A league of schools and youth clubs needs a small ducted FPV racing quadcopter: four guarded propellers, and a forward camera that the pilot sees through video goggles. It flies indoors in halls full of beginners, so it meets gates, walls and floors many times a day. The league owns the aircraft, lends them out and pays for repairs, which volunteers do at a trackside table with hand tools.

It must fly on the packs that the clubs already have: three lithium cells, 11.1 V, 300 mAh, 45C, 60 x 17 x 17 mm, 28 g, with an XT30 connector. The clubs' radios are 2.4 GHz and their goggles receive 5.8 GHz analogue video. Set-up is by Micro-USB, with plug bodies up to 8.5 x 10.6 mm.

It should sell as a middle-priced product: above a toy, below a specialist's racer. The maker builds light electromechanical goods and has plastics, sheet-metal, machining, finishing and electronics departments, with the usual catalogue suppliers. It doesn't work fibre laminates.

| Need | Target or limit |
|---|---|
| Racing class | 75 mm between diagonally opposite rotor axes |
| Size over the guards, leads and aerials aside | at most 115 x 115 mm |
| Height without pack | at most 60 mm |
| Mass ready to fly, without pack | 52 g |
| Thrust | at least 4 times flying weight |
| Sideways knock on a guard or on the top | 30 N without breaking |
| Pack retention | 10 times the pack's weight, about 3 N |
| Camera angle | level to 30 degrees up, set by hand tool |
| Changing a motor or propeller | no soldering |
| Set-up plug | goes in without taking the aircraft apart, pack off |
| Volume | 5,000 a year |

---

**1. What the class and the pack fix**

The 75 mm diagonal puts each rotor axis 26.5 mm from both centre lines. I size the lift for 60 g of aircraft and 28 g of pack: 0.088 kg x 9.81 = 0.86 N. Four times that is 3.45 N, or 0.86 N a rotor. For strength I take 1.5 N of thrust at each motor, 3 N from the pack, and 30 N on a guard or on the top.

**2. Fitting the largest propeller beside the board**

Large discs need less power, but the electronics lie between them at blade height. I use a 30 mm square board on a 26 mm hole square.

- Laid square to the aircraft, its corners, even when cut off 19.7 mm from the centre, come within 37.5 - 19.7 = 17.8 mm of the rotor axes. Only propellers of about 30 mm would clear it.
- Turned by 45 degrees, its edges lie 22.5 mm from the axes. A 37 mm propeller then clears the edge by 4 mm, and the battery-wire lug by about 3.4 mm.

I turn the board. A 45 mm propeller would touch its edge. A 40 mm one would clear it, but leave only 1.3 mm to the guard, and a knock of somewhere between 15 and 30 N is likely to close that. If 15 N does, 30 N takes 2.6 mm. So I stop at 37 mm, which leaves 2.8 mm; the same thrust then needs about 17% more speed. Each guard is an octagon with cut corners. Over the guards the aircraft measures 102.4 mm.

**3. Motor and blades**

At 0.86 N, a 37 mm disc (0.00108 m²) draws air at √(0.86 / (2 x 1.2 x 0.00108)) = 18.2 m/s, so the ideal power is 16 W. I estimate 26,000 rpm in the hover, hence 52,000 rpm at four times the thrust. Ideal torque is 16 W / 5,450 rad/s = 2.9 mN m. Allowing for half of it lost, the motor must give 5.8 mN m.

A 1103 outrunner of 8,000 rpm/V gives 1.19 mN m an ampere: 8.6 mN m at its 7.2 A peak, and 4 mN m at the 3.4 A that the pack sustains for each motor. Hovering takes about 1.5 mN m on the same reckoning. A winding of 4,000 rpm/V would reach only 44,400 rpm even unloaded, which is too slow. Drive is direct.

The rotor runs in two 1.5 x 4 x 2 mm ball bearings, 5.3 mm between centres. Thrust passes through a clip and washer to the lower one. The motor's base and bell cap are 7075 aluminium, its flux ring free-cutting steel and its shaft hardened 420 stainless. Wound stators, magnets and bearings are bought.

Propellers are polycarbonate with four blades. I make the blades 1.05 mm thick over most of their length, because 1 mm is the least wall that our presses fill in this material. That costs thrust and flight time. Four crush ribs in the bore centre the propeller on the plain shaft. In the loosest bore, hot and after creep, their grip is estimated at only 9.5 mN m against 8.6 at peak, and a propeller that slips can climb off its shaft. So two M2x7 screws through the hub hold it to the bell cap, with 1.8 mm of thread engaged.

**4. Soft guards on a stiff cross**

One nylon moulding carries guards, motor pads, board posts and receiver tray, so there are no joints between guards to work loose. Nylon alone would make springy arms. A flat X-shaped brace under the motors carries the pack and ties the four pads together.

- In conditioned nylon (about 1.5 GPa), the brace would have to be 4.3 mm thick to match 1.2 mm of aluminium, at 4.9 kg/m² against 3.4.
- Carbon laminate of 1.5 mm would weigh 2.4 kg/m² at similar stiffness, but the maker doesn't work it.

I choose 7075-T6 plate, 1.2 mm thick, with arms 4.6 mm wide. If the brace alone took full thrust, an arm would see 1.5 N x 22 mm / 1.10 mm³ = 30 MPa at the seat, far below the yield of about 500 MPa.

The same four M2x5 screws pass through brace and pad into each motor, with 2 mm of thread engaged. The pack lies under the 25 x 19 mm seat, against a rubber pad, in an 8 mm hook-and-loop strap.

**5. Boards, camera and cover**

The flight board carries the four motor controllers and the motion sensor. It floats on silicone grommets, to keep rotor vibration from the sensor. The video board lies above it and the receiver below.

A 14 mm camera hangs between the cheeks of a 1 mm PC-ABS canopy on two M2 screws, which clamp it anywhere from level to 33 degrees up. The lens stays at least 0.35 mm behind the shroud's face over that range. Six vents let out heat. The fin's tip is 52.3 mm above the floor.

**6. 29 amperes, and leads near the blades**

Four motors at peak draw 4 x 7.2 = 29 A. The pack sustains 0.3 Ah x 45 = 13.5 A, so full throttle is for bursts. When a higher draw outlasts a burst, the flight board brings it back to 13.5 A. How soon it must do so, before the pack or the motors' wires overheat, is still to be tested.

- Each motor's three 1 mm wires are taped to brace and inner strut, then run twisted to a three-pin plug under the board.
- The battery wires are soldered to the board and tied to the rear rib, so that a thrown pack doesn't pull at the joints.
- The receiver's lead rounds the board's edge nearly 4 mm from the blade tips, held by a silicone bead.
- The Micro-USB socket faces down, through a 9.1 x 11.2 mm way in tray and brace.

**7. Making 5,000 a year**

- Frame: injection moulded PA6 in a straight-pull mould, with 1 degree of draft on the guards' walls and 4 degrees where the halves shut on each other between the struts.
- Canopy: injection moulded PC-ABS, with slides for vents, camera wells, shroud and aerial trough; then painted.
- Propellers: injection moulded polycarbonate, one mould for each hand.
- Brace: routed from plate, tumbled, anodised.
- Motor base and bell cap: turned, with the seats that must run true cut in one chucking; then milled, tapped and anodised.
- Flux ring: turned and blackened.
- Shaft: headed, grooved, hardened, ground.
- Grommets: pressed silicone. Battery pad and receiver tape: die cut.
- Boards: made and populated by the electronics department.
- Bought: camera, receiver, aerials, connectors, battery lead with capacitor, strap and screws.

**8. Assembly and trackside repair**

1. Build the motors aside and balance the glued bells.
2. Put the brace under the frame, and screw on the motors from below.
3. Tape the motor leads; stick the receiver on its tray.
4. Solder the signal leads to the flight board on the bench, fit the grommets, and lower it on its posts.
5. Push the motor plugs up from below and plug in the receiver. Solder and tie the battery wires.
6. Fit the video board with its rear screw, its lead and its aerial.
7. Screw the camera into the canopy. These screws have nylon patches and go in dry, because liquid thread lock can crack PC-ABS. Connect the camera, lower the canopy over the coax, and fit three screws.
8. Press on the propellers, their screw holes in line with the bell caps', with a pin under each shaft, through the brace's 4 mm hole, to spare the bearings. Fit two screws to each; they too have nylon patches and go in dry.
9. Add the battery pad and strap.

A motor comes off with four screws, one plug and its tape; a propeller with two screws and a pull.

**9. Check against the brief**

| Target | Verdict |
|---|---|
| 75 mm class | Met |
| 115 x 115 mm | Met: 102.4 mm each way |
| 60 mm high | Met: 52.3 mm |
| 52 g | Missed: 26.3 g of bought parts and about 33.3 g of made ones give 60 g |
| 4 times flying weight | To be tested: torque suffices on paper, but the thick blades are unproven |
| 30 N knock | To be tested |
| Pack held at 3 N | To be tested for the strap; in the brace, even one arm alone would see 3 N x 22 mm / 1.10 mm³ = 60 MPa, well under its yield |
| Level to 30 degrees | Met: 0 to 33 degrees, with a 1.3 mm hex key |
| No soldering for motor or propeller | Met |
| Set-up plug | To be tested with the largest plug: 0.3 mm to spare on each side at nominal sizes, and the socket rides on a floating board |
| 5,000 a year | Not shown: the processes suit it, but the hours for 20,000 motors a year must be worked out |
| Middle price | Not costed: parts, moulds and labour must be priced before release |
| Clubs' packs, radios and goggles | XT30 plug, 2.4 GHz and 5.8 GHz match; the league must say which protocol its radios use, or the receiver may not bind |

These are the weak spots. All stay open, and the first two could hurt someone:

- A knock of 30 N may still flex a guard into its blades: 2.8 mm against an estimated 2.6 mm is a thin margin on a guess. A wider gap would cost more propeller diameter.
- The bell cap's press fits are heavy for their size: 0.06 mm on 13.2 in the flux ring, and 0.02 mm on 2 at the shaft. The first may yield locally; the second will, as 0.02 / 2 = 1% and 7075 yields at about 0.7%, so it must be made lighter. Both need a test. The one at the shaft holds the propeller too, and the propeller's screw holes pass within 0.5 mm of it.
- The flight board has no heat sink and relies on the rotors' draught. Its temperature at 13.5 A must be measured, and a heat sink added if it runs too hot.
- Changing the flight board or the battery lead takes a soldering iron. The league must say whether its volunteers can do that at the trackside.

To do next. All of it holds up the release:

1. Test a guard with a 30 N knock while its rotor runs.
2. Lighten the shaft's press fit, then test the bell cap's press fits with the propeller screwed on.
3. Test how long a burst the clubs' packs, the motors' wires and their plugs bear, and set the flight board's limit by it.
4. Ask the league whether 60 g will do, of which the eight propeller screws make 1.6 g. I see no cheap way to shed 8 g, and the model that follows has none.
5. Measure the thrust, knock the fin with 30 N, pull a strapped pack with 3 N and try the largest set-up plug.
6. Measure the flight board's temperature at 13.5 A.
7. Ask the league for its radios' protocol, and whether its volunteers can solder at the trackside.
8. Work out the hours for the motors, and price parts, moulds and labour.

design.py (build123d, millimetres) builds the pieces and their assembly, and ends with product, the parts list, where each made piece names the folder of its shop programs. Its other words: bodies: what moves as one, the first standing still; joins: how the copies of a body hold; joints: a tree, each at 0 in the pose drawn; holds_by: the pair that keeps a setting, or hand, or load; flexible: thin and springy; cables: drawn only; order: each copy with the way it comes from, and how far; show: about six seconds of the product at work; in_place: wound, tied or threaded where it sits; carries: the load of its use; yearly: how many are made in a year; spec: the ratings, loads, sizes and flows of such a product; drives: what moves each axis; tools: tool points with their payload; balances: it walks, flies, swims or balances; tolerances: datums, sizes and fits that matter, by piece. Part 1 of 2:

FILE: design.py
"""75 mm guarded FPV racing quadcopter. The nose points to -y, the aircraft's left is +x."""
import functools
import math

from build123d import *


# ---- Layout
WHEELBASE = 75
ARM = WHEELBASE / 2 / math.sqrt(2)  # a motor's distance from each centre line
BOARD_PITCH = 26  # whoop board pattern, turned by 45 degrees
POST_AT = BOARD_PITCH / math.sqrt(2)
NOSE_POST_AT = 22.3
SCREW_POSTS = [(POST_AT, 0), (-POST_AT, 0), (0, -NOSE_POST_AT), (0, POST_AT)]
DRAFT, SHUT_DRAFT = 1, 4  # on moulded walls, and where the mould's halves shut on each other

# ---- Brace under the frame, and what holds the pack to it
MOTOR_SCREW_HEAD = 0.8  # the aircraft stands on these heads
BRACE_T, BRACE_ARM_W, BRACE_END_D, BRACE_ROUND = 1.2, 4.6, 13, 3  # about as stiff as 1.5 mm of carbon laminate
BRACE_LOBE_W, BRACE_LOBE_ROUND = 4, 1.5  # each end is cut back to four lobes under the screw heads
BRACE_SEAT = (25, 19)  # battery seat for a 17 mm pack, narrow enough for the motor plugs to go straight up past it
STRAP, STRAP_SLOT, STRAP_SLOT_AT, STRAP_STOWED = (8, 0.6), (9, 2), 9.5, 5
GRIP, GRIP_Y, GRIP_ROUND = (16, 14, 0.5), -2, 1  # rubber pad between seat and pack
SEAT_WINDOW = (10, 8, 1.5)  # lightens seat and pad
MOTOR_PCD, MOTOR_SCREW_HOLE, CLIP_HOLE = 9, 2.2, 4  # 11xx motor foot: four M2 on a 9 mm circle

# ---- Frame
PAD_Z, PAD_T, PAD_D = MOTOR_SCREW_HEAD + BRACE_T, 2.1, 14.4
PAD_TOP = PAD_Z + PAD_T
MOTOR_SEAT, MOTOR_SEAT_D = 0.3, 12.7  # pilots the motor's foot, and lets its screws engage a full diameter
MOTOR_Z = PAD_TOP - MOTOR_SEAT
GUARD_TOP, GUARD_H, FLANGE_T = 19, 4.8, 1.3
GUARD_INSIDE, GUARD_WALL, GUARD_FLANGE = (21.4, 22.4), (22.8, 23.9), (23.4, 24.7)  # to the sides, to the corner flats
CORNER_PAD, CORNER_PAD_AT = (1.1, 4.6, 0.25), 23.6
STRUT_W, STRUT_KNEE = 2.2, 12.3
GUSSET_W, GUSSET_TO = 3.6, 24.3  # a block behind each corner rib, which narrows into the strut
STRUT_HEEL = (BRACE_END_D / 2 + 0.4, MOTOR_SCREW_HEAD)  # the outer struts are deepest at their roots, round the brace's end
STRUT_UNDERSIDE = [(8.6, STRUT_HEEL[1]), (17.3, 4.7), (24.4, 12.9)]  # arcs: radius from the motor, height
GUARD_FOOT = (GUARD_INSIDE[1] - (GUARD_H + 1) * math.tan(math.radians(DRAFT)), GUARD_TOP - GUARD_H)  # a corner flat's lower inside edge
STRUT_TOP = [(8.6, PAD_TOP), (15.2, 6), (GUARD_FOOT[0] - (GUARD_FOOT[1] - STRUT_KNEE) * math.tan(math.radians(SHUT_DRAFT)), STRUT_KNEE)]
INNER_STRUT, INNER_STRUT_T = [(8.6, PAD_TOP), (15.5, 5.9), (23.4, 10.1)], 1.8
BAY = ARM - 1.9  # the guards are open inside this square
WEB_T = 1.8
BRIDGE_FRONT, BRIDGE_WALL = 38.4, 1.2
BRIDGE_SLOT_Y, BRIDGE_SLOT = 34.8, (8.2, 2.1)
TAIL_STEP_Y, TAIL_STEP = 33, 2
RIB_T, RIB_NODE_D = 1.2, 2.4
RIB_PLAN = [(9.9, 9.9), (17.5, 7.9), (25.5, 3)]  # arc from the inner strut to the guard's end
RIB_TOP = [(14, 10.3), (20, 11.6), (25.4, 16.7)]  # arcs: radius from the centre, height
RIB_UNDERSIDE = [(14, 7), (20, 8.1), (25.8, 13.2)]
CROSS_RIB_AT = 17.6
TRAY_Z, TRAY_T, TRAY_SIDE = RIB_UNDERSIDE[0][1], 1, 19.6  # receiver tray
TRAY_SLOT, TRAY_SLOT_AT = (13, 2.2), 7.2
USB_WAY = (9.1, 11.2, 1)  # through brace and tray, for the largest Micro-B plug of the USB standard, 8.5 x 10.6
POST_D, POST_TOP, SPIGOT_D, NOSE_POST_D = 3.8, 14.6, 2.9, 3
PILOT_D, PILOT_BOTTOM, POST_CORE_D = 1.15, 12.6, 1.6  # for 1.4 mm thread-forming screws

# ---- Board stack
FLIGHT_Z, FLIGHT_T, FLIGHT_SIDE, FLIGHT_TURN = 15.8, 1.2, 30, 45
EAR_D, EAR_END, GROMMET_HOLE, GROMMET_D = 6, 19.7, 3.6, 4.6
SOCKET_AT, SOCKET, PIN_PITCH = (14.5, 3.3), (3.2, 5.5, 4.2), 1.25  # three-pin PicoBlade header
SOCKET_WALL, PLUG_PROUD, PLUG_GRIP = 0.4, 1.5, 0.04
BATTERY_LUG_FROM, BATTERY_PADS, BATTERY_HOLE = 4.2, [(14, 5.6), (14, 9.4)], 2  # in the board's own frame: plus, minus
WIRE_PAD_PITCH = 1.5
RECEIVER_PADS = [(-4.1 + k * WIRE_PAD_PITCH / math.sqrt(2), -13.5 - k * WIRE_PAD_PITCH / math.sqrt(2)) for k in (-1, 0, 1)]  # ground, 5 V, SBUS
CAMERA_PADS = [(4.4 + k * WIRE_PAD_PITCH / math.sqrt(2), -13.2 + k * WIRE_PAD_PITCH / math.sqrt(2)) for k in (-1, 0, 1)]  # ground, 5 V, video
VIDEO_PADS = [(k * WIRE_PAD_PITCH, -9.4) for k in (-1.5, -0.5, 0.5, 1.5)]  # ground, 5 V, video, control
USB_AT = (-0.75, 11.3)  # upright micro-USB socket on the underside
RIM_Z = 18.6  # the canopy's lower edge, and the video board's underside
GROMMET_H, GROMMET_BORE = RIM_Z - POST_TOP + 0.2, SPIGOT_D - 0.1  # free sizes: it grips its post, and the stack squeezes it
VIDEO_T, VIDEO_HOLE = 0.8, 1.6
VIDEO_OUTLINE = [(13, -3.6), (20.6, -2.1), (20.6, 1.9), (9.3, 5.4), (3.9, 20.5)]  # left half
VIDEO_SOCKET_AT, AERIAL_SOCKET_AT = (0, -2.8), (0, 11.8)
SH_PITCH, SH_SOCKET, SH_NOSE, SH_PROUD, SH_AXIS = 1, (4.25, 2.9), (3, 1.9), 2, 1.55  # JST SH side-entry connectors: lengths and heights
RECEIVER, RECEIVER_Y, RECEIVER_TAPE, RECEIVER_TAPE_ROUND = (12, 21.5, 1.6), -5.4, (11, 15, 1), 1
BIND_BUTTON, BIND_BUTTON_Y = (3, 2.5, 1.4), -7.4  # on the receiver's underside, ahead of the tray, where a finger finds it from below

# ---- Canopy: each facet is a point on it and its outward normal, for the left half
WALL, TAB_TOP = 1, 20.4
ROOF = ((0, 0, 42.3), (0, 0, 1))
FOREHEAD = ((0, -4.9, 42.3), (0, -1, 1))
CHIN = ((0, -19.3, TAB_TOP), (0, -1, 0.27))
BACK = ((0, 3.9, 42.3), (0, 0.85, 1))
TAIL = ((0, 21.9, RIM_Z), (0, 1, 0.08))
WING_TOP = ((7.6, 0, 42.2), (1, 0.12, 0.65))
WING_END = ((18.1, 0, TAB_TOP), (1, 0, 0.04))
CHEEK = ((4.8, -19.3, TAB_TOP), (1, -0.74, 0.27))
WING_FRONT = ((17.9, -5.3, 20.7), (0.47, -1, 0.15))
WING_REAR = ((18.1, 4.2, TAB_TOP), (0.33, 1, 0.16))
FLANK = ((7.5, 9.1, 34.8), (1, 0.38, 0.16))
TAB_FACE = ((0, 0, TAB_TOP), (0, 0, 1))
TAB_END = ((23.3, 0, RIM_Z), (1, 0, 0.1))
NOSE_END = ((0, -24.4, RIM_Z), (0, -1, 0.1))
CROWN = [ROOF, FOREHEAD, BACK, WING_TOP]
FUSELAGE, WINGS = CROWN + [CHIN, CHEEK, FLANK, TAIL], CROWN + [WING_FRONT, WING_REAR, WING_END]
FACET_ROUND, EDGE_ROUND, ROOT_BLEND = 0.7, 0.4, 0.5
INNER_ROUND = WALL / 2  # where pads and wells meet the wall, and in the tabs' recesses
SHROUD_FACE, SHROUD_TILT = (0, -15.3, 36.2), 15
SHROUD_OUTSIDE, SHROUD_BORE, SHROUD_DEPTH, SHROUD_BORE_DEPTH = (17.2, 19.2), (14, 16.4), 14, 8
SHROUD_RUN_OUT = 1.5  # behind the lens, the bore runs on as far as the hollow's roof
FIN_T = 2.6
FIN_FLANK = ((FIN_T / 2, 0, 46), (1, 0, 0.02))
FIN = [(-12.5, 45), (-11.9, 46.9), (-4.4, 44.4), (-1.8, 44.6), (1.4, 52.7), (11.4, 45.6), (16.6, 30.9), (3.8, 41.6), (-4.9, 41.6)]
VENT_W, VENT_FROM, VENT_BEVEL = 2.2, 3.5, (0.5, 0.3)  # the bevel's width and depth
VENTS = [[(-16, 25.4), (-9.7, 25.4)], [(10.2, 33.7), (14.5, 30.1)], [(12.4, 26.6), (16.9, 22.8)]]
FRONT_NOTCH = [(-12.9, RIM_Z), (-10.8, 21.5), (-7.4, 21.5), (-6.6, RIM_Z)]
REAR_NOTCH = [(5.4, RIM_Z), (6, 21.3), (13, 21.3), (15.4, RIM_Z)]
SCREW_WELL_D, TAB_HOLE = 5, 1.6
TROUGH_Z, TROUGH_D, TROUGH_BORE, TROUGH_END, TROUGH_HOOD = 22.6, 7.2, 5.1, 27, 22.8
COAX_SLOT_W = 1.5  # under the coax, from the trough down to the rim, so that the canopy is lowered over it
TIE_SLOT_Y, TIE_SLOT, TIE_LUG = 18.1, (3.6, 1.4), (3.6, 1.2, 30.4)
PIVOT = (0, -5.4, 33.5)
PIVOT_HOLE, PIVOT_WELL_D, PIVOT_WELL_FLOOR, PIVOT_PAD_W, PIVOT_PAD_ROUND = 2.1, 4.8, 9.3, 6.8, 0.3

# ---- Camera, 14 mm nano size with M2 side threads
CAMERA_W, CAMERA_BACK, CAMERA_FRONT, CAMERA_TILT = 14, 5.5, 2, 10
CAMERA_NOSE, CAMERA_SLOPE_FROM = 9.4, 0.6
LENS_D, LENS_BACK, LENS_FRONT, GLASS_D = 12, 4.8, 8.6, 9.6
CAMERA_RANGE = [-10, 23]  # from level to 33 degrees up, where its lens meets the shroud

# ---- Motor 1103, 8000 rpm a volt; heights are from the base's underside
MOTOR_H, SHAFT_D, BREAK = 10.3, 1.5, 0.15
BEARING_D, BEARING_H = 4, 2  # 681X-ZZ
BEARING_SEAT = BEARING_D + 0.02  # room for retaining compound: a press fit would take up the bearing's play
BASE_D, BASE_T, BASE_SEAT_D, BASE_TUBE_D, BASE_BORE, BASE_H = 12.4, 2.3, 6, 5, 3.3, 7.3
BASE_SLOT_W, BASE_SLOT_AT = 3.1, 4.7
STATOR_D, STATOR_H, STATOR_Z, TEETH, TOOTH_W, SLOT_OPENING = 11, 3, 3.6, 9, 1.1, 0.8
MAGNETS, MAGNET_T, MAGNET_SPAN = 12, 0.9, 25  # north and south poles face inward by turns
RING_D, RING_BORE, RING_Z, RING_TOP = 14.2, 13.2, 3.2, 7.7
SPIGOT_Z, CAP_BORE, CAP_FLOOR_D, CAP_FLOOR_Z = STATOR_Z + STATOR_H, 12, 9, 8.3
CAP_RIM_Z, CAP_TOP_D = 8.1, 7.4  # its flat top takes in the propeller's screw holes
COMB_H, COMB_D, COMB_PLAY = 0.8, RING_BORE - 0.2, 0.2  # the cap's teeth space the magnets, with this many degrees of play a side
SPOKES, SPOKE_W, WINDOW_RADII, WINDOW_ROUND = 5, 1.3, (4.1, 5.9), 0.8
COLLAR_D, COLLAR_PRESS, RING_PRESS = 2, 0.02, 0.06
SHAFT_TAIL, GROOVE_D, GROOVE_Z, GROOVE_W = -1.5, 1.2, -0.65, 0.5  # the standard's groove is 0.4 wide
WASHER_T, CLIP_T, CLIP_D = 0.25, 0.3, 3  # JIS B 2805 E-1.2; the shim leaves 0.1 of end float

# ---- Propeller, 37 mm, four blades of about 38 mm pitch
PROPELLER_Z = MOTOR_Z + MOTOR_H
HUB_D, HUB_H, HUB_BORE = 9, 5.2, SHAFT_D + 0.1
HUB_RIBS, HUB_RIB_W, HUB_RIB_ROUND, HUB_GRIP = 4, 0.2, 0.2, SHAFT_D - 0.07  # crush ribs in the bore grip the shaft
HUB_BAND = 0.045  # tolerance each way on the bore and across its ribs
HUB_HOLE_D, HUB_HOLE_PITCH = 2.2, 5  # T-mount holes, for two M2 screws into the bell cap
HUB_WALL, HUB_POCKET_ROUND = 1, 0.4  # two kidney pockets are cored from below
BLADES, CAMBER, TAIL_T, TAIL_LENGTH = 4, 0.05, 0.15, 1.2  # the trailing edge's thickness, and the length over which the blade tapers to it
BLADE_SECTIONS = [
    (3, (2.6, 4.7), (-1.9, 0.5), 1.2),
    (6, (4.6, 4.7), (-1.1, 0.4), 1.1),
    (9, (6.1, 4.6), (-0.7, 0.5), 1.05),
    (12, (6.4, 4.5), (-0.8, 0.9), 1.05),
    (15.5, (5.1, 4.3), (-1.8, 1.5), 1.05),
    (18.1, (3.8, 4.1), (-2.5, 2), 1.05),  # its corner reaches 18.5 from the axis, 2.8 short of the guard
]

# ---- Leads and aerials
MOTOR_WIRE_D, SIGNAL_WIRE_D, BATTERY_WIRE_D, COAX_D, WHIP = 1, 0.7, 1.8, 1.1, (0.7, 9)
TAPE_FROM, TAPE_TO, TAPE_T = 8.6, 13.8, 0.2
XT30_AT, XT30_YAW, XT30 = (3.8, 63.4, 4.9), -4, (10.2, 5.2, 13)  # its mouth; XT30 male plug
XT30_PITCH, XT30_CUP, CAPACITOR, CAPACITOR_LIFT = 5, 2.2, (5, 7), 1.7
SLEEVE_FROM, SLEEVE_NECK, SLEEVE_STEP, SLEEVE_WALL = 0.8, 10.7, 3.3, 0.2
SLEEVE_SECTIONS = [(11, 6, 0, 1), (10.9, 7, 0.4, 1.2), (9, 7.7, 0.85, 2.8), (8.4, 7.8, 0.8, 2.8), (7.6, 7.4, 0.7, 2.3), (6.6, 3.8, 0, 1.7)]  # width, height, lift, corner
AERIAL_AT, AERIAL_DROOP, AERIAL_LENGTH, AERIAL_WHIP = (0, 36, 20.9), 6, 23.2, 5

TIE_Y, TIE, TIE_HEAD, TIED_WIRES = 21.5, (1.8, 0.7), (2.6, 2.8, 2.4), [(3, 9.7), (1.75, 11.3)]  # x and z of the battery wires where they slant through the tie
RELIEF, ANCHOR, ANCHOR_AT = (4.4, 2.2, 1.4), (4.4, 2.6, 3.2), 3.1  # silicone beads
MOTOR_LEAD_EXIT = [(4.3, 6.4), (5.5, 5.7), (7, 5.1)]  # radius from the motor, height
SLEEVED_WAY = [(1.1, -0.2, -28), (1.2, -1, -25), (1.6, -1.5, -22), (2.2, -1.2, -18.5)]  # in the plug's frame
RECEIVER_INPUT, RECEIVER_SOCKETS = (1.5, -7.1), [(-1.4, 6.4), (-4.4, 8.8)]  # its lead's socket and its aerial sockets, from its middle
EDGE_BEND, EDGE_BEND_AT = 1.5, 1.55  # the receiver's lead hugs the board's edge, nearly 4 mm from the blade tips: radius, and centre's distance from the pads
RECEIVER_AERIAL_WAYS = [[(-2.5, 5.2, 11.5), (-3.2, 9, 11.6), (-3.2, 14, 11.9), (-2.9, 18, 12.1), (-2.2, 23, 11.4), (-1.3, 28, 11.2), (-0.4, 40, 12.1), (-1.3, 54, 11.7), (-2.4, 68.7, 10.9)],
                        [(-4.5, 9, 11.6), (-4.5, 14, 12), (-4.2, 18, 11.9), (-2.6, 23, 10), (-1.1, 28, 9.8), (0.8, 40, 11.3), (0.5, 54, 10.9), (-0.3, 68.8, 10.3)]]

# Control points of the leads' curves
MOTOR_LEAD_WAY = [(14.4, 13.8, 8.5), (18.8, 10.6, 8.5), (14.8, 9.4, 2.3), (14.4, 3.8, 6.8)]
BATTERY_LEAD_WAYS = [[(5.9, 14.1, 13.3), (4.6, 16.6, 13.7), (2.1, 25.7, 6.4), (2.4, 29, 5.7)], [(3.2, 16.7, 14.4), (3.5, 17.5, 14.1), (1.4, 26.6, 7.8), (0.6, 29.1, 6.7)]]  # before and after the tie
CAMERA_LEAD_WAY = [(-2.5, 12.7, 26.2), (-1.6, 20, 27.6), (18.6, 17.8, 7.2), (7.1, -3.4, 28.8), (7, -1.1, 20.1), (2.1, -7.8, 22)]
RECEIVER_LEAD_WAY = [(-2.6, -11.4, 14.8), (-2.4, -16.5, 13), (-8.5, -15.5, 11), (-5.5, -12.5, 12.1)]
VIDEO_LEAD_WAY = [(-14, 17.4), (-14, 23), (-8, 21)]  # y and z: a bow that lets its plug be pulled

# Rotor: its bearing from the centre, its hand, and the angle of its propeller and bell, which are screwed together
ROTORS = {"front left": (-45, "CW", 11), "rear left": (45, "CCW", -10), "rear right": (135, "CW", 6), "front right": (225, "CCW", -2)}

UP = (Align.CENTER, Align.CENTER, Align.MIN)
DOWN = (Align.CENTER, Align.CENTER, Align.MAX)
FAR = 80


def level(z):
    return Plane.XY.offset(z)


def at_motors():
    """The four motors, each with its +x pointing away from the centre."""
    return PolarLocations(WHEELBASE / 2, 4, start_angle=-45)


def at_motor_screws():
    return PolarLocations(MOTOR_PCD / 2, 4, start_angle=45)


def half_section(points):
    """A turned piece's outline (radius, height), to be revolved about z."""
    with BuildSketch(Plane.XZ) as section:
        with BuildLine():
            Polyline(*points, close=True)
        make_face()
    return section.sketch


# ======== Frame


def octagon(sides, flats):
    """A guard's outline: an octagon whose corners are cut to short flats."""
    with BuildSketch() as outline:
        RegularPolygon(sides, 8, major_radius=False)
        RegularPolygon(flats, 8, major_radius=False, rotation=22.5, mode=Mode.INTERSECT)
    return outline.sketch


def dish(arc, brim=2):
    """All that lies above a flat floor, the arc that rises from it and a flat brim, about z."""
    (r, z), top = arc[-1], GUARD_TOP + 2
    with BuildPart() as bowl:
        with BuildSketch(Plane.XZ):
            with BuildLine():
                ThreePointArc(*arc)
                Polyline((r, z), (r + brim, z), (r + brim, top), (0, top), (0, arc[0][1]), arc[0])
            make_face()
        revolve(axis=Axis.Z)
    return bowl.part


def well(outline):
    """A room that narrows downward: by the draft along the guards' band, and by more below it."""
    with BuildPart() as room:
        extrude(level(GUARD_TOP + 1) * outline, amount=-GUARD_H - 1, taper=DRAFT)
        extrude(room.faces().sort_by(Axis.Z)[0], amount=GUARD_FOOT[1] - 1, taper=SHUT_DRAFT)
    return room.part


def duct():
    """The room inside a guard."""
    return well(octagon(*GUARD_INSIDE))


def open_bay():
    """The room between the guards."""
    with BuildSketch() as square:
        Rectangle(2 * BAY, 2 * BAY)
    return well(square.sketch)


def tail_step():
    """The room that the rear guards leave beside the canopy's tail."""
    with BuildPart() as step:
        with BuildSketch(level(GUARD_TOP - TAIL_STEP)):
            with Locations((0, TAIL_STEP_Y)):
                Rectangle(20, 12, align=(Align.CENTER, Align.MAX))
        extrude(amount=TAIL_STEP + 1, taper=-SHUT_DRAFT)
    return step.part


def basket():
    """Motor pad and the eight struts that carry it. The inner strut points to -x."""
    top = GUARD_TOP - 1
    with BuildPart() as star:
        with BuildSketch(level(top)) as plan:
            Circle(PAD_D / 2)
            with PolarLocations(0, 4, angular_range=180):
                Rectangle(2 * ARM, STRUT_W)
            fillet([v for v in plan.vertices() if math.hypot(v.X, v.Y) < PAD_D], 1.2)
        extrude(amount=-top, taper=0.6)
    with BuildPart() as strut:
        with BuildSketch(Plane.XZ):
            with BuildLine():
                back = ThreePointArc(*STRUT_TOP)
                belly = ThreePointArc(*STRUT_UNDERSIDE)
                Polyline(back @ 0, (STRUT_HEEL[0] - 0.1, PAD_TOP), STRUT_HEEL, belly @ 0)
                rise = (top - STRUT_KNEE) * math.tan(math.radians(DRAFT))
                Polyline(back @ 1, GUARD_FOOT, (GUARD_FOOT[0] + (top - GUARD_FOOT[1]) * math.tan(math.radians(DRAFT)), top), (STRUT_UNDERSIDE[-1][0] + rise, top), belly @ 1)
            make_face()
        extrude(amount=STRUT_W, both=True)
    with BuildPart() as part:
        with BuildSketch(level(PAD_Z)):
            RegularPolygon(STRUT_TOP[0][0], 8, major_radius=False, rotation=22.5)
        extrude(amount=PAD_T)
        with PolarLocations(0, 7, start_angle=-135, angular_range=270, endpoint=True):
            add(strut.part)
        with BuildSketch(Plane.XZ):
            with BuildLine():
                back = ThreePointArc(*[(-r, z) for r, z in INNER_STRUT])
                belly = ThreePointArc(*[(-r, z - INNER_STRUT_T) for r, z in INNER_STRUT])
                Line(back @ 0, belly @ 0)
                Line(back @ 1, belly @ 1)
            make_face()
        extrude(amount=STRUT_W, both=True)
        add(star.part, mode=Mode.INTERSECT)
        with at_motor_screws():
            Cylinder(MOTOR_SCREW_HOLE / 2, FAR, mode=Mode.SUBTRACT)
        Cylinder(CLIP_HOLE / 2, FAR, mode=Mode.SUBTRACT)
        with Locations((0, 0, MOTOR_Z)):
            Cylinder(MOTOR_SEAT_D / 2, PAD_T, align=UP, mode=Mode.SUBTRACT)
    return part.part


def post_cores():
    """The four board posts are cored out from below"""
    with BuildPart() as pins:
        with BuildSketch(level(TRAY_Z - 1)):
            with PolarLocations(POST_AT, 4):
                Circle(POST_CORE_D / 2)
        extrude(amount=PILOT_BOTTOM - TRAY_Z, taper=DRAFT)
    return pins.part


def usb_way():
    with BuildSketch() as way:
        with Locations(USB_AT):
            RectangleRounded(*USB_WAY)
    return way.sketch


def board_bay():
    """Curved ribs, cross ribs, receiver tray and posts, all standing on one dished underside."""
    foot, high, lean = TRAY_Z - 1, 12, 0.6
    with BuildPart() as ribs:
        with BuildLine(level(foot)) as path:
            ThreePointArc(*RIB_PLAN)
        with BuildSketch(Plane(path.line @ 0, x_dir=Vector(0, 0, 1).cross(path.line % 0), z_dir=path.line % 0)):
            Trapezoid(RIB_T + 0.1, high, 90 - lean, align=(Align.CENTER, Align.MIN))
        sweep(path=path.line)
        with BuildSketch(level(foot)):
            with Locations((CROSS_RIB_AT, 0)):
                Rectangle(RIB_T + 0.1, 2 * RIB_PLAN[1][1])
                Rectangle(BAY + 0.6 - CROSS_RIB_AT, RIB_T + 0.4, align=(Align.MIN, Align.CENTER))
            with Locations(RIB_PLAN[0]):
                Circle(RIB_NODE_D / 2)
        extrude(amount=high, taper=lean)
        split(bisect_by=Plane.XZ, keep=Keep.BOTTOM)
        mirror(about=Plane.XZ)
    with BuildPart() as bay:
        with PolarLocations(0, 4):
            add(ribs.part)
        add(dish(RIB_TOP), mode=Mode.SUBTRACT)
        with BuildSketch(level(foot)):
            Rectangle(TRAY_SIDE, TRAY_SIDE)
            with GridLocations(2 * TRAY_SLOT_AT, 0, 2, 1):
                SlotOverall(*TRAY_SLOT, rotation=90, mode=Mode.SUBTRACT)
        extrude(amount=TRAY_T + 1)
        with BuildSketch(level(POST_TOP)):
            with PolarLocations(POST_AT, 4):
                Circle(POST_D / 2)
        extrude(amount=foot - POST_TOP, taper=-lean)
        with BuildSketch(level(POST_TOP)):
            with PolarLocations(POST_AT, 4):
                Circle(SPIGOT_D / 2)
        extrude(amount=RIM_Z - POST_TOP, taper=lean)
        with BuildSketch(level(RIM_Z)):
            with Locations((0, -NOSE_POST_AT)):
                Circle(NOSE_POST_D / 2)
        extrude(amount=foot - RIM_Z, taper=-lean)
        with BuildSketch(level(foot)):  # web between the two front posts
            with Locations((0, -(POST_AT + NOSE_POST_AT) / 2)):
                Rectangle(2.2, NOSE_POST_AT - POST_AT)
        extrude(amount=POST_TOP - foot - 0.4, taper=lean)
        extrude(level(foot) * usb_way(), amount=POST_TOP - foot + 1, taper=-lean, mode=Mode.SUBTRACT)
        add(dish(RIB_UNDERSIDE), mode=Mode.INTERSECT)
        with BuildSketch(level(RIM_Z)):
            with Locations(*SCREW_POSTS):
                Circle(PILOT_D / 2 + 0.04)
        extrude(amount=PILOT_BOTTOM - RIM_Z, taper=lean, mode=Mode.SUBTRACT)
        add(post_cores(), mode=Mode.SUBTRACT)
    return bay.part


@functools.cache
def make_frame():
    with BuildPart() as gusset:
        with BuildSketch(Plane.YZ.offset(GUSSET_TO)):
            half = [(GUSSET_W / 2, GUARD_TOP - FLANGE_T), (GUSSET_W / 2 - 0.1, GUARD_TOP - GUARD_H), (STRUT_W / 2 - 0.2, STRUT_KNEE + 0.4)]
            Polygon(*half[::-1], *[(-y, z) for y, z in half], align=None)
        extrude(amount=GUARD_INSIDE[0] - GUSSET_TO)
        split(bisect_by=Plane((GUSSET_TO, 0, GUARD_TOP - FLANGE_T), z_dir=(1, 0, -math.tan(math.radians(DRAFT)))), keep=Keep.BOTTOM)
    with BuildPart() as guard:
        extrude(level(GUARD_TOP) * octagon(*GUARD_FLANGE), amount=-FLANGE_T)
        extrude(level(GUARD_TOP - FLANGE_T) * octagon(*GUARD_WALL), amount=FLANGE_T - GUARD_H, taper=DRAFT)
        with BuildSketch(level(GUARD_TOP)):
            with PolarLocations(CORNER_PAD_AT, 5, start_angle=-90, angular_range=180, endpoint=True):
                RectangleRounded(*CORNER_PAD[:2], 0.3)
        extrude(amount=CORNER_PAD[2])
        with PolarLocations(0, 7, start_angle=-135, angular_range=270, endpoint=True):
            add(gusset.part)
    with BuildPart() as frame:
        with at_motors():
            add(guard.part)
        # Webs between the guards, and the slotted bridge at the front
        with BuildSketch(level(GUARD_TOP)):
            with PolarLocations(BAY + WEB_T / 2 - 0.2, 4):
                Rectangle(WEB_T + 0.4, 7)
            with Locations((0, BRIDGE_WALL / 2 - BRIDGE_FRONT)):
                Rectangle(16, BRIDGE_WALL)
        extrude(amount=-GUARD_H, taper=DRAFT)
        with BuildSketch(level(GUARD_TOP)):
            Polygon((-8, 0.5 - BRIDGE_FRONT), (8, 0.5 - BRIDGE_FRONT), (3.5, 1 - ARM), (-3.5, 1 - ARM), align=None)
            with Locations((0, -BRIDGE_SLOT_Y)):
                RectangleRounded(*BRIDGE_SLOT, 0.6, mode=Mode.SUBTRACT)
        extrude(amount=-FLANGE_T)
        with BuildSketch(level(GUARD_TOP)):
            with PolarLocations(BAY + WEB_T / 2, 3, start_angle=180, angular_range=180, endpoint=True):
                RectangleRounded(*CORNER_PAD[:2], 0.3)
        extrude(amount=CORNER_PAD[2])
        # Ducts, and the open bay in the middle
        with at_motors():
            add(duct(), mode=Mode.SUBTRACT)
        add(open_bay(), mode=Mode.SUBTRACT)
        with at_motors():
            add(basket())
        add(tail_step(), mode=Mode.SUBTRACT)
        add(board_bay())
    return frame.part


def brace_end():
    """Four lobes round a motor's screws, blended into the arm, which runs along -x."""
    with BuildSketch() as end:
        with PolarLocations(0, 2, start_angle=45, angular_range=180):
            SlotOverall(BRACE_END_D, BRACE_LOBE_W)
        Rectangle(BRACE_END_D, BRACE_ARM_W, align=(Align.MAX, Align.CENTER))
        fillet([v for v in end.vertices() if math.hypot(v.X, v.Y) < BRACE_LOBE_W], BRACE_LOBE_ROUND)
        fillet([v for v in end.vertices() if abs(abs(v.Y) - BRACE_ARM_W / 2) < 0.01 and v.X > -BRACE_END_D / 2], BRACE_ROUND)
    return end.sketch


def make_brace():
    with BuildPart() as brace:
        with BuildSketch() as plan:
            Rectangle(*BRACE_SEAT)
            with PolarLocations(0, 2, start_angle=45, angular_range=180):
                Rectangle(WHEELBASE - BRACE_END_D, BRACE_ARM_W)
            fillet([v for v in plan.vertices() if math.hypot(v.X, v.Y) < BRACE_SEAT[0]], BRACE_ROUND)
            with at_motors():
                add(brace_end())
            with Locations((0, GRIP_Y)):
                RectangleRounded(*SEAT_WINDOW, mode=Mode.SUBTRACT)
            add(usb_way(), mode=Mode.SUBTRACT)
            fillet(plan.vertices().sort_by_distance(USB_AT)[:2], 0.5)
            with GridLocations(2 * STRAP_SLOT_AT, 0, 2, 1):
                SlotOverall(*STRAP_SLOT, rotation=90, mode=Mode.SUBTRACT)
            with at_motors():
                Circle(CLIP_HOLE / 2, mode=Mode.SUBTRACT)
                with at_motor_screws():
                    Circle(MOTOR_SCREW_HOLE / 2, mode=Mode.SUBTRACT)
        extrude(amount=BRACE_T)
    return brace.part


def make_battery_pad():
    with BuildPart() as pad:
        with BuildSketch():
            RectangleRounded(*GRIP[:2], GRIP_ROUND)
            RectangleRounded(*SEAT_WINDOW, mode=Mode.SUBTRACT)
        extrude(amount=GRIP[2])
    return pad.part


def make_battery_strap():
    """Over the seat and down through both slots. With no pack in it, its ends are wound back and closed above the seat"""
    wide, thick = STRAP
    over, under, edge = PAD_Z + thick / 2, MOTOR_SCREW_HEAD - thick / 2, BRACE_SEAT[0] / 2
    left, right = ([(side * x, z) for x, z in [(STRAP_SLOT_AT, over), (STRAP_SLOT_AT, under), (edge + thick, under), (edge + thick, top), (thick - edge, top)]]
                   for side, top in ((1, STRAP_STOWED), (-1, STRAP_STOWED + thick + 0.05)))
    with BuildPart() as strap:
        with BuildSketch(Plane.XZ):
            with BuildLine():
                FilletPolyline(*left[::-1], *right, radius=thick)
                offset(amount=thick / 2)
            make_face()
        extrude(amount=wide / 2, both=True)
    return strap.part


# ======== Canopy


def inside(facets, inset=0.0, rounded=0.0):
    """The solid that lies inside these facets and their mirror images, from a little below the rim."""
    with BuildPart() as hull:
        with Locations((0, 0, RIM_Z - 1)):
            Box(FAR, FAR, 40, align=UP)
        for (x, y, z), (nx, ny, nz) in facets:
            for side in (1, -1) if nx else (1,):
                split(bisect_by=Plane((side * x, y, z), z_dir=(side * nx, ny, nz)).offset(-inset - rounded), keep=Keep.BOTTOM)
        if rounded:
            offset(amount=rounded, kind=Kind.ARC)
    return hull.part


def canopy_hull():
    """Fuselage and wings as one faceted solid."""
    with BuildPart() as hull:
        add(inside(FUSELAGE, rounded=FACET_ROUND))
        add(inside(WINGS, rounded=FACET_ROUND))
    return hull.part


def shroud_plane():
    """The shroud's front face; its normal looks forward and up."""
    tilt = math.radians(SHROUD_TILT)
    return Plane(SHROUD_FACE, x_dir=(1, 0, 0), z_dir=(0, -math.cos(tilt), math.sin(tilt)))


def wire_notches():
    """Wire ways in the canopy's lower edge."""
    with BuildPart() as ways:
        with BuildSketch(Plane.YZ.offset(6)) as arches:
            for arch in (FRONT_NOTCH, REAR_NOTCH):
                Polygon((arch[-1][0], RIM_Z - 1), *arch[::-1], (arch[0][0], RIM_Z - 1), align=None)
            fillet([v for v in arches.vertices() if v.Y > TAB_TOP], 0.8)
        extrude(amount=10)
        mirror(about=Plane.YZ)
    return ways.part


def pivot_pads():
    """The two pads between which the camera is clamped"""
    with BuildPart() as pads:
        with BuildSketch(Plane((CAMERA_W / 2 + 0.02, *PIVOT[1:]), x_dir=(0, 1, 0), z_dir=(1, 0, 0.01))):
            with BuildLine():
                chin = CenterArc((0, 0), PIVOT_PAD_W / 2, 180 + DRAFT, 180 - 2 * DRAFT)
                Polyline(chin @ 0, chin @ 0 - (chin % 0) * 14, chin @ 1 + (chin % 1) * 14, chin @ 1)
            make_face()
        extrude(amount=10)
        fillet(pads.faces().sort_by(Axis.X)[0].edges().sort_by(Axis.Z)[:-1], PIVOT_PAD_ROUND)
        mirror(about=Plane.YZ)
    return pads.part


def well_walls():
    """The walls behind the two screw wells"""
    with BuildPart() as walls:
        with BuildSketch(level(RIM_Z - 2)):
            with Locations(*SCREW_POSTS[:2]):
                Circle(SCREW_WELL_D / 2 + WALL)
        extrude(amount=15, taper=-DRAFT)
    return walls.part


def hollow(facets, *bosses):
    """The room inside these facets, with round corners, and with the bosses blended into its walls."""
    with BuildPart() as room:
        add(inside(facets, WALL, FACET_ROUND))
        for boss in bosses:
            add(boss, mode=Mode.SUBTRACT)
            fillet([e for e in room.edges(Select.NEW) if e.bounding_box().max.Z > RIM_Z], INNER_ROUND)
    return room.part


@functools.cache
def canopy_room():
    """The canopy's hollow, with recesses in the side tabs for the video board's arms"""
    with BuildPart() as room:
        add(hollow(FUSELAGE, pivot_pads()))
        add(hollow(WINGS, pivot_pads(), well_walls()))
        add(inside([WING_FRONT, WING_REAR, TAB_END, TAB_FACE], WALL, INNER_ROUND))
        add(wire_notches())
    return room.part


def vent(ends, grow=0.0, reach=11):
    """The way of one of the left side's vents, straight outward."""
    a, b = map(Vector, ends)
    with BuildPart() as way:
        with BuildSketch(Plane.YZ.offset(VENT_FROM)):
            SlotCenterPoint((a + b) / 2, b, VENT_W + 2 * grow)
        extrude(amount=reach)
    return way.part


def vent_bevel(ends, facet):
    wide, deep = VENT_BEVEL
    skin = Plane(facet[0], z_dir=facet[1])
    with BuildPart() as bevel:
        loft([section(vent(ends, wide * share), skin.offset(deep * (share - 1)), mode=Mode.PRIVATE) for share in (-0.1, 1.1)])
    return bevel.part


def shroud_bore():
    (wide, tall), deep = SHROUD_BORE, SHROUD_BORE_DEPTH
    draft, sill = (deep * math.tan(math.radians(a)) for a in (DRAFT, SHROUD_TILT + DRAFT))  # its sill is level, for a slide that draws straight ahead
    with BuildPart() as bore:
        with BuildSketch(shroud_plane()):
            SlotOverall(tall, wide, rotation=90)
        with BuildSketch(shroud_plane().offset(-deep), shroud_plane().offset(-deep - SHROUD_RUN_OUT)):
            with Locations((0, (sill - draft) / 2)):
                SlotOverall(tall - sill - draft, wide - 2 * draft, rotation=90)
        loft(ruled=True)
    return bore.part


def trough_bore():
    with BuildPart() as bore:
        with BuildSketch(Plane.XZ.offset(-TROUGH_END)):
            with Locations((0, TROUGH_Z)):
                Circle(TROUGH_BORE / 2)
        extrude(amount=7, taper=DRAFT)
    return bore.part


def coax_slot():
    with BuildPart() as slot:
        with BuildSketch(level(TROUGH_Z - 1)):
            with Locations((0, TROUGH_END + 1)):
                Rectangle(COAX_SLOT_W, 8, align=(Align.CENTER, Align.MAX))
        extrude(amount=RIM_Z - TROUGH_Z, taper=-2 * DRAFT)
    return slot.part


def fin_outline():
    with BuildSketch(Plane.YZ) as side:
        Polygon(*FIN[::-1], align=None)
        fillet([v for v in side.vertices() if v.Y > 44 and v.X > -12], 0.8)
    return side.sketch


def fin(body):
    """The fin, and the blend of its flanks into this body."""
    with BuildPart() as root:
        add(body)
        add(inside([FIN_FLANK, ((0, FIN[1][0] + EDGE_ROUND, 0), (0, -1, 0)), ((0, TIE_SLOT_Y, 0), (0, 1, 0)), ((0, 0, TROUGH_Z), (0, 0, -1))]))
        fillet([e for e in root.edges(Select.NEW) if abs(e.center().X) > FIN_T / 2 - 0.1], ROOT_BLEND)
        extrude(offset(fin_outline(), -EDGE_ROUND, mode=Mode.PRIVATE), amount=FIN_T, both=True, mode=Mode.INTERSECT)
    with BuildPart() as blade:
        extrude(fin_outline(), amount=FIN_T, both=True)
        add(inside([FIN_FLANK]), mode=Mode.INTERSECT)
        flanks = blade.faces().sort_by(SortBy.AREA)[-2:]
        fillet([e for face in flanks for e in face.edges() if max(v.Z for v in e.vertices()) > 44], EDGE_ROUND)
        add(root.part)
    return blade.part


@functools.cache
def make_canopy():
    with BuildPart() as body:  # the lens shroud blends into the hull all round
        add(canopy_hull())
        with BuildSketch(shroud_plane().offset(-SHROUD_DEPTH)):
            SlotOverall(SHROUD_OUTSIDE[1], SHROUD_OUTSIDE[0], rotation=90)
        extrude(amount=SHROUD_DEPTH + 3)
        fillet(body.edges(Select.NEW), ROOT_BLEND)
        split(bisect_by=shroud_plane(), keep=Keep.BOTTOM)
        fillet(body.faces().filter_by(shroud_plane()).sort_by_distance(SHROUD_FACE)[0].edges(), EDGE_ROUND)
    with BuildPart() as trough:  # guides the video aerial
        with BuildSketch(Plane.XZ.offset(-TROUGH_END)):
            with Locations((0, TROUGH_Z)):
                Circle(TROUGH_D / 2 - 0.1)
        extrude(amount=6.2, taper=-DRAFT)
        with BuildSketch(Plane.YZ) as scoop:
            Polygon((TROUGH_HOOD - 0.3, 30), (TROUGH_HOOD, TROUGH_Z), (30, TROUGH_Z), (30, 30), align=None)
            fillet(scoop.vertices().sort_by_distance((TROUGH_HOOD, TROUGH_Z))[0], 2)
        extrude(amount=5, both=True, mode=Mode.SUBTRACT)
    with BuildPart() as openings:
        for ends, facet in zip(VENTS, (CHEEK, FLANK, FLANK)):
            add([vent(ends), vent_bevel(ends, facet)])
        with BuildSketch(Plane.YZ.offset(PIVOT_WELL_FLOOR)):
            with Locations(PIVOT[1:]):
                Circle(PIVOT_WELL_D / 2)
        extrude(amount=9, taper=-DRAFT)
        with BuildSketch(Plane.YZ.offset(PIVOT_WELL_FLOOR)):
            with Locations(PIVOT[1:]):
                Circle(PIVOT_HOLE / 2)
        extrude(amount=-3)
        with BuildSketch(level(TAB_TOP)):
            with Locations((POST_AT, 0)):
                Circle(SCREW_WELL_D / 2)
        extrude(amount=12, taper=-DRAFT)
        mirror(about=Plane.YZ)
    with BuildPart() as canopy:
        add(body.part)
        add(inside([WING_FRONT, WING_REAR, TAB_FACE, TAB_END], rounded=EDGE_ROUND))
        add(inside([CHEEK, TAB_FACE, NOSE_END, ((0, -15, 0), (0, 1, 0))], rounded=EDGE_ROUND))
        split(bisect_by=level(RIM_Z))
        add([fin(body.part), trough.part])
        with BuildSketch(level(TIE_LUG[2])):  # lug behind the cable-tie slot
            with Locations((0, TIE_SLOT_Y + (TIE_SLOT[1] + TIE_LUG[1]) / 2 + 0.1)):
                RectangleRounded(*TIE_LUG[:2], EDGE_ROUND)
        extrude(amount=-2.6, taper=-DRAFT)
        add(canopy_room(), mode=Mode.SUBTRACT)
        add(openings.part, mode=Mode.SUBTRACT)
        add([trough_bore(), coax_slot(), shroud_bore()], mode=Mode.SUBTRACT)
        with BuildSketch(level(RIM_Z)):
            with Locations(*SCREW_POSTS[:3]):
                Circle(TAB_HOLE / 2)
        extrude(amount=TAB_TOP - RIM_Z, mode=Mode.SUBTRACT)
        with BuildSketch(level(TROUGH_Z + 4)):
            with Locations((0, TIE_SLOT_Y)):
                SlotOverall(*TIE_SLOT)
        extrude(amount=6, mode=Mode.SUBTRACT)
    return canopy.part


# ======== Propellers


def camber_line(leading, trailing, thickness):
    """Three points of a blade section's middle arc: the centres of its two round edges, and the crown between them."""
    way = (Vector(leading) - Vector(trailing)).normalized()
    first, last = Vector(trailing) + way * TAIL_T / 2, Vector(leading) - way * thickness / 2
    return first, (first + last) / 2 + Vector(-way.Y, way.X) * CAMBER * (last - first).length, last


def aerofoil(leading, trailing, thickness):
    """A cambered section with a round nose, which tapers to a fine tail."""
    middle = Edge.make_three_point_arc(*camber_line(leading, trailing, thickness))
    shoulder = TAIL_LENGTH / middle.length
    stations = [(middle @ t, (middle % t).rotate(Axis.Z, 90) * size / 2) for t, size in ((0, TAIL_T), (shoulder, thickness), (0.6, thickness), (1, thickness))]
    upper, lower = ([at + half * side for at, half in stations] for side in (1, -1))
    with BuildSketch() as section:
        with BuildLine():
            back, belly = ThreePointArc(*upper[1:]), ThreePointArc(*lower[1:])
            TangentArc(upper[-1], lower[-1], tangent=back % 1)
            taper = TangentArc(upper[1], upper[0], tangent=-(back % 0))
            TangentArc(lower[1], lower[0], tangent=-(belly % 0))
            TangentArc(upper[0], lower[0], tangent=taper % 1)
        make_face()
    return section.sketch

@functools.cache
def make_propeller_ccw():
    with BuildPart() as blade:
        loft([Plane.YZ.offset(radius) * aerofoil(*section) for radius, *section in BLADE_SECTIONS])
    with BuildPart() as propeller:
        with BuildSketch(level(HUB_H / 2)):
            Circle(HUB_D / 2)
        extrude(amount=HUB_H / 2, both=True, taper=DRAFT)
        with PolarLocations(0, BLADES):
            add(blade.part)
        with BuildSketch() as pockets:
            Circle(HUB_D / 2 - HUB_WALL)
            Circle(HUB_BORE / 2 + HUB_WALL, mode=Mode.SUBTRACT)
            with GridLocations(HUB_HOLE_PITCH, 0, 2, 1):
                Circle(HUB_HOLE_D / 2 + HUB_WALL, mode=Mode.SUBTRACT)
            fillet(pockets.vertices(), HUB_POCKET_ROUND)
        extrude(amount=HUB_H - HUB_WALL, taper=DRAFT, mode=Mode.SUBTRACT)
        with BuildSketch():
            with GridLocations(HUB_HOLE_PITCH, 0, 2, 1):
                Circle(HUB_HOLE_D / 2)
        extrude(amount=HUB_H, taper=0.6, mode=Mode.SUBTRACT)
        with BuildSketch() as bore:
            Circle(HUB_BORE / 2)
            with PolarLocations(HUB_BORE / 2, HUB_RIBS, start_angle=180 / HUB_RIBS):
                Circle(HUB_RIB_W / 2, mode=Mode.SUBTRACT)
            fillet(bore.vertices(), HUB_RIB_ROUND)
            Circle(HUB_GRIP / 2)
        extrude(amount=HUB_H, mode=Mode.SUBTRACT)
        Cone(HUB_GRIP / 2 + 0.3, HUB_GRIP / 2 - 0.15, 0.6, align=UP, mode=Mode.SUBTRACT)  # lead-in for the shaft
    return propeller.part


def make_propeller_cw():
    with BuildPart() as propeller:
        mirror(make_propeller_ccw(), about=Plane.XZ)
    return propeller.part


# ======== Motor


def make_motor_base():
    seat = BEARING_SEAT / 2
    with BuildPart() as base:
        revolve(half_section([
            (seat + BREAK, 0), (BASE_D / 2, 0), (BASE_D / 2, BASE_T), (BASE_SEAT_D / 2, BASE_T), (BASE_SEAT_D / 2, STATOR_Z),
            (BASE_TUBE_D / 2, STATOR_Z), (BASE_TUBE_D / 2, BASE_H - BREAK), (BASE_TUBE_D / 2 - BREAK, BASE_H),
            (seat + BREAK, BASE_H), (seat, BASE_H - BREAK), (seat, BASE_H - BEARING_H), (BASE_BORE / 2, BASE_H - BEARING_H),
            (BASE_BORE / 2, BEARING_H), (seat, BEARING_H), (seat, BREAK)]), axis=Axis.Z)
        with BuildSketch():
            with PolarLocations(BASE_SLOT_AT + 2, 4):  # air slots; the leads leave by one of them
                SlotCenterToCenter(4, BASE_SLOT_W)
            with at_motor_screws():
                Circle(1)  # M2
        extrude(amount=BASE_T, mode=Mode.SUBTRACT)
    return base.part


def bell_windows():
    with BuildSketch() as windows:
        Circle(WINDOW_RADII[1])
        Circle(WINDOW_RADII[0], mode=Mode.SUBTRACT)
        with PolarLocations(WINDOW_RADII[1], SPOKES):
            Rectangle(WINDOW_RADII[1], SPOKE_W, mode=Mode.SUBTRACT)
        fillet([v for v in windows.vertices()], WINDOW_ROUND)
    return windows.sketch


def make_bell_cap():
    spigot, bore = (RING_BORE + RING_PRESS) / 2, COLLAR_D / 2
    with BuildPart() as tooth:
        revolve(half_section([(CAP_BORE / 2, SPIGOT_Z - COMB_H), (COMB_D / 2, SPIGOT_Z - COMB_H), (COMB_D / 2, SPIGOT_Z), (CAP_BORE / 2, SPIGOT_Z)]),
                axis=Axis.Z, revolution_arc=360 / MAGNETS - MAGNET_SPAN - 2 * COMB_PLAY)
    with BuildPart() as cap:
        revolve(half_section([
            (CAP_BORE / 2, SPIGOT_Z), (COMB_D / 2, SPIGOT_Z), (spigot, SPIGOT_Z + BREAK), (spigot, RING_TOP), (RING_D / 2, RING_TOP),
            (RING_D / 2, CAP_RIM_Z), (CAP_TOP_D / 2, MOTOR_H), (bore, MOTOR_H), (bore, CAP_FLOOR_Z + BREAK), (bore + BREAK, CAP_FLOOR_Z),
            (CAP_FLOOR_D / 2, CAP_FLOOR_Z), (CAP_BORE / 2, RING_TOP)]), axis=Axis.Z)
        extrude(bell_windows(), amount=MOTOR_H, mode=Mode.SUBTRACT)
        with GridLocations(HUB_HOLE_PITCH, 0, 2, 1):
            Cylinder(1, FAR, mode=Mode.SUBTRACT)  # M2, for the propeller's screws
        with PolarLocations(0, MAGNETS, start_angle=MAGNET_SPAN + COMB_PLAY):
            add(tooth.part)
    return cap.part


def make_flux_ring():
    with BuildPart() as ring:
        revolve(half_section([
            (RING_BORE / 2, RING_Z), (RING_D / 2, RING_Z), (RING_D / 2, RING_TOP),
            (RING_BORE / 2 + BREAK, RING_TOP), (RING_BORE / 2, RING_TOP - BREAK)]), axis=Axis.Z)
    return ring.part


def shaft_outline():
    """Radius and height from the lower end up: clip groove, bearing journal, collar, propeller seat."""
    r, collar, top = SHAFT_D / 2, (COLLAR_D + COLLAR_PRESS) / 2, MOTOR_H + HUB_H
    return [(r - BREAK, SHAFT_TAIL), (r, SHAFT_TAIL + BREAK), (r, GROOVE_Z), (GROOVE_D / 2, GROOVE_Z), (GROOVE_D / 2, GROOVE_Z + GROOVE_W),
            (r, GROOVE_Z + GROOVE_W), (r, BASE_H), (collar, BASE_H), (collar, MOTOR_H - BREAK), (collar - BREAK, MOTOR_H), (r, MOTOR_H),
            (r, top - 2 * BREAK), (r - BREAK, top)]


def make_shaft():
    outline = shaft_outline()
    with BuildPart() as shaft:
        revolve(half_section([(0, outline[0][1]), *outline, (0, outline[-1][1])]), axis=Axis.Z)
    return shaft.part


def make_stator_core():
    with BuildPart() as core:
        with BuildSketch(level(STATOR_Z)):
            Circle(STATOR_D / 2)
            Circle(STATOR_D / 2 - 0.45, mode=Mode.SUBTRACT)
            with PolarLocations(STATOR_D / 2, TEETH, start_angle=180 / TEETH):
                Rectangle(2, SLOT_OPENING, mode=Mode.SUBTRACT)
            with PolarLocations(0, TEETH):
                Rectangle(STATOR_D / 2 - 0.2, TOOTH_W, align=(Align.MIN, Align.CENTER))
            Circle(BASE_TUBE_D / 2 + 0.65)
            Circle(BASE_TUBE_D / 2 + 0.02, mode=Mode.SUBTRACT)
        extrude(amount=STATOR_H)
    return core.part


def make_winding():
    """Nine coils of four rows each, and the ring of links under them."""
    first, row = BASE_SEAT_D / 2 + 0.25, 0.42
    with BuildPart() as coil:
        for k, build in enumerate((0.5, 0.7, 0.8, 0.6)):
            with BuildSketch(Plane.YZ.offset(first + k * row)):
                with Locations((0, STATOR_Z + STATOR_H / 2)):
                    RectangleRounded(TOOTH_W + 2 * build, STATOR_H + 2 * build, build + 0.3)
                    Rectangle(TOOTH_W, STATOR_H, mode=Mode.SUBTRACT)
            extrude(amount=row)
    with BuildPart() as winding:
        with PolarLocations(0, TEETH):
            add(coil.part)
        with BuildSketch(level(STATOR_Z - 0.9)):
            Circle(first + 1.2)
            Circle(first + 0.6, mode=Mode.SUBTRACT)
        extrude(amount=0.5)
    return winding.part


def make_magnet():
    outer = RING_BORE / 2
    with BuildPart() as magnet:
        revolve(half_section([(outer - MAGNET_T, STATOR_Z), (outer, STATOR_Z), (outer, SPIGOT_Z), (outer - MAGNET_T, SPIGOT_Z)]), axis=Axis.Z, revolution_arc=MAGNET_SPAN)
    return magnet.part


def make_bearing_outer():
    with BuildPart() as ring:  # with its two shields
        revolve(half_section([(1.2, 0.1), (1.7, 0.1), (1.7, 0), (BEARING_D / 2, 0), (BEARING_D / 2, BEARING_H), (1.7, BEARING_H), (1.7, BEARING_H - 0.1), (1.2, BEARING_H - 0.1)]), axis=Axis.Z)
    return ring.part


def make_bearing_inner():
    with BuildPart() as ring:
        Cylinder(1.15, BEARING_H, align=UP)
        Hole(SHAFT_D / 2)
    return ring.part


def make_washer():
    with BuildPart() as washer:
        Cylinder(1.3, WASHER_T, align=UP)
        Hole(SHAFT_D / 2 + 0.03)
    return washer.part


def make_clip():
    with BuildPart() as clip:
        with BuildSketch():
            Circle(CLIP_D / 2)
            Circle(GROOVE_D / 2, mode=Mode.SUBTRACT)
            Rectangle(2, GROOVE_D - 0.2, align=(Align.MIN, Align.CENTER), mode=Mode.SUBTRACT)
        extrude(amount=CLIP_T)
    return clip.part


# ======== Boards and what sits on them


def flight_outline():
    """In the board's own frame: a square with an open ear at each corner, and a lug for the battery lead."""
    corner, edge = BOARD_PITCH / 2, FLIGHT_SIDE / 2
    with BuildSketch() as plan:
        Rectangle(FLIGHT_SIDE, FLIGHT_SIDE)
        with PolarLocations(POST_AT, 4, start_angle=45):
            Circle(EAR_D / 2)
        Polygon((corner, BATTERY_LUG_FROM - EAR_D / 2), (corner + EAR_D / 2, BATTERY_LUG_FROM), (corner + EAR_D / 2, corner), (corner, corner), align=None)
        fillet([v for v in plan.vertices() if min(abs(v.X), abs(v.Y)) < corner - 1 and max(abs(v.X), abs(v.Y)) > edge - 0.01], 1)
        Rectangle(2 * EAR_END, 2 * EAR_END, rotation=45, mode=Mode.INTERSECT)
        with PolarLocations(POST_AT, 4, start_angle=45):
            Circle(GROMMET_HOLE / 2, mode=Mode.SUBTRACT)
    return plan.sketch


def make_flight_board():
    with BuildPart() as board:
        extrude(flight_outline(), amount=FLIGHT_T)
    return board.part


def video_outline():
    with BuildSketch() as plan:
        Polygon(*VIDEO_OUTLINE, *[(-x, y) for x, y in VIDEO_OUTLINE[::-1]], align=None)
        fillet(plan.vertices(), 1.2)
        with Locations(*SCREW_POSTS[:2], SCREW_POSTS[3]):
            Circle(VIDEO_HOLE / 2, mode=Mode.SUBTRACT)
    return plan.sketch


def make_video_board():
    with BuildPart() as board:
        extrude(video_outline(), amount=VIDEO_T)
    return board.part


def make_grommet():
    bore, waist, rim = GROMMET_BORE / 2, GROMMET_HOLE / 2, GROMMET_D / 2
    under, over, top = FLIGHT_Z - POST_TOP, FLIGHT_Z + FLIGHT_T - POST_TOP, GROMMET_H
    with BuildPart() as grommet:
        revolve(half_section([(bore, 0), (rim, 0), (rim, under), (waist, under), (waist, over), (rim, over), (rim, top), (bore, top)]), axis=Axis.Z)
        fillet([e for e in grommet.edges().filter_by(GeomType.CIRCLE) if e.radius > waist + 0.1 and not 0.1 < e.center().Z < top - 0.1], 0.5)
    return grommet.part


def make_motor_socket():
    """Hangs from z = 0; two slots key the plug."""
    w, long, high = SOCKET
    with BuildPart() as socket:
        Box(w, long, high, align=DOWN)
        with Locations((0, 0, -1)):
            Box(w - 2 * SOCKET_WALL, long - 2 * SOCKET_WALL, high, align=DOWN, mode=Mode.SUBTRACT)
        with Locations((w / 2, 0, -2)):
            with GridLocations(0, 2 * PIN_PITCH, 1, 2):
                Box(1, 0.6, high, align=DOWN, mode=Mode.SUBTRACT)
    return socket.part


def make_motor_plug():
    w, long, high = SOCKET
    with BuildPart() as plug:
        with Locations((0, 0, -1)):
            Box(w - 2 * SOCKET_WALL + PLUG_GRIP, long - 2 * SOCKET_WALL, high - 1, align=DOWN)
        with Locations((0, 0, -high)):
            Box(w, long, PLUG_PROUD, align=DOWN)
        with Locations((w / 2 - 0.3, 0, -2.1)):
            with GridLocations(0, 2 * PIN_PITCH, 1, 2):
                Box(0.4, 0.5, high - 2.1, align=DOWN)
    return plug.part


def sh_nose(pins, grip=0.0):
    """Section of a JST SH plug's nose; its two low ribs key it."""
    with BuildSketch(Plane.XZ) as nose:
        with Locations((0, SH_AXIS)):
            Rectangle((pins + 1) * SH_PITCH + grip, SH_NOSE[1])
        with Locations((0, SH_AXIS - 0.4)):
            Rectangle((pins + 1.4) * SH_PITCH, 0.5)
    return nose.sketch


def sh_socket(pins):
    """Its mouth is at y = 0 and looks along -y."""
    with BuildPart() as socket:
        Box((pins + 2) * SH_PITCH, *SH_SOCKET, align=(Align.CENTER, Align.MIN, Align.MIN))
        extrude(sh_nose(pins), amount=-SH_NOSE[0], mode=Mode.SUBTRACT)
    return socket.part


def sh_plug(pins):
    with BuildPart() as plug:
        extrude(sh_nose(pins, PLUG_GRIP), amount=-SH_NOSE[0])
        with Locations((0, -SH_PROUD / 2, SH_AXIS)):
            Box((pins + 2) * SH_PITCH, SH_PROUD, SH_SOCKET[1] - 0.1)
    return plug.part


def make_video_socket():
    return sh_socket(len(VIDEO_PADS))


def make_video_plug():
    return sh_plug(len(VIDEO_PADS))


def make_receiver_plug():
    return sh_plug(len(RECEIVER_PADS))


def make_aerial_socket():
    """U.FL receptacle."""
    with BuildPart() as socket:
        Box(2.6, 2.6, 0.35, align=UP)
        Cylinder(1, 1.25, align=UP)
    return socket.part


def make_aerial_plug():
    """U.FL plug; its crimp points aft."""
    with BuildPart() as plug:
        with Locations((0, 0, 0.4)):
            Cylinder(1.35, 2.1, align=UP)
        with Locations((0, 1.5, 1.8)):
            Box(1.6, 3, 1.4)
        Cylinder(1, 1.25, align=UP, mode=Mode.SUBTRACT)
    return plug.part


def make_aerial_anchor():
    """A bead of silicone that ties the plug's crimp and the coax down to the video board, so that a pull doesn't lift the plug"""
    with BuildPart() as bead:
        with BuildSketch():
            with Locations((0, ANCHOR_AT)):
                SlotOverall(*ANCHOR[:2])
        extrude(amount=ANCHOR[2])
        fillet(bead.edges().group_by(Axis.Z)[-1], 1)
        add(make_aerial_plug(), mode=Mode.SUBTRACT)
    return bead.part


def make_video_aerial():
    """Sleeve dipole in its shrink tube, along z."""
    with BuildPart() as aerial:
        revolve(half_section([(0, 0), (1.5, 0), (1.5, 4), (2.3, 4.4), (2.3, 15.5), (1.5, 17.8), (1.5, AERIAL_LENGTH), (0, AERIAL_LENGTH)]), axis=Axis.Z)
        fillet([e for e in aerial.edges().filter_by(GeomType.CIRCLE) if e.radius > 2], 0.5)
    return aerial.part


def make_receiver():
    w, long, high = RECEIVER
    with BuildPart() as receiver:
        with BuildSketch():
            RectangleRounded(w, long, 0.8)
        extrude(amount=high)
        with Locations((0, 0, high)):
            with Locations((-2.8, 1.5, 0), (2.8, -1, 0)):  # radio and processor
                Box(5, 5, 0.9, align=UP)
            with Locations(*RECEIVER_SOCKETS):  # aerial connectors
                Cylinder(1.2, 1.4, align=UP)
            with Locations(Location((*RECEIVER_INPUT, 0), (0, 0, -90))):
                add(sh_socket(len(RECEIVER_PADS)))
        with Locations((0, BIND_BUTTON_Y)):
            Box(*BIND_BUTTON, align=DOWN)
    return receiver.part


def make_receiver_tape():
    with BuildPart() as tape:
        with BuildSketch():
            RectangleRounded(*RECEIVER_TAPE[:2], RECEIVER_TAPE_ROUND)
        extrude(amount=RECEIVER_TAPE[2])
    return tape.part


def xt30_outline():
    """As on every XT30, the square side (-x) is plus and the round side minus."""
    with BuildSketch() as shell:
        Rectangle(*XT30[:2])
        fillet(shell.vertices().group_by(Axis.X)[0], 0.6)
        fillet(shell.vertices().group_by(Axis.X)[-1], 2)
    return shell.sketch
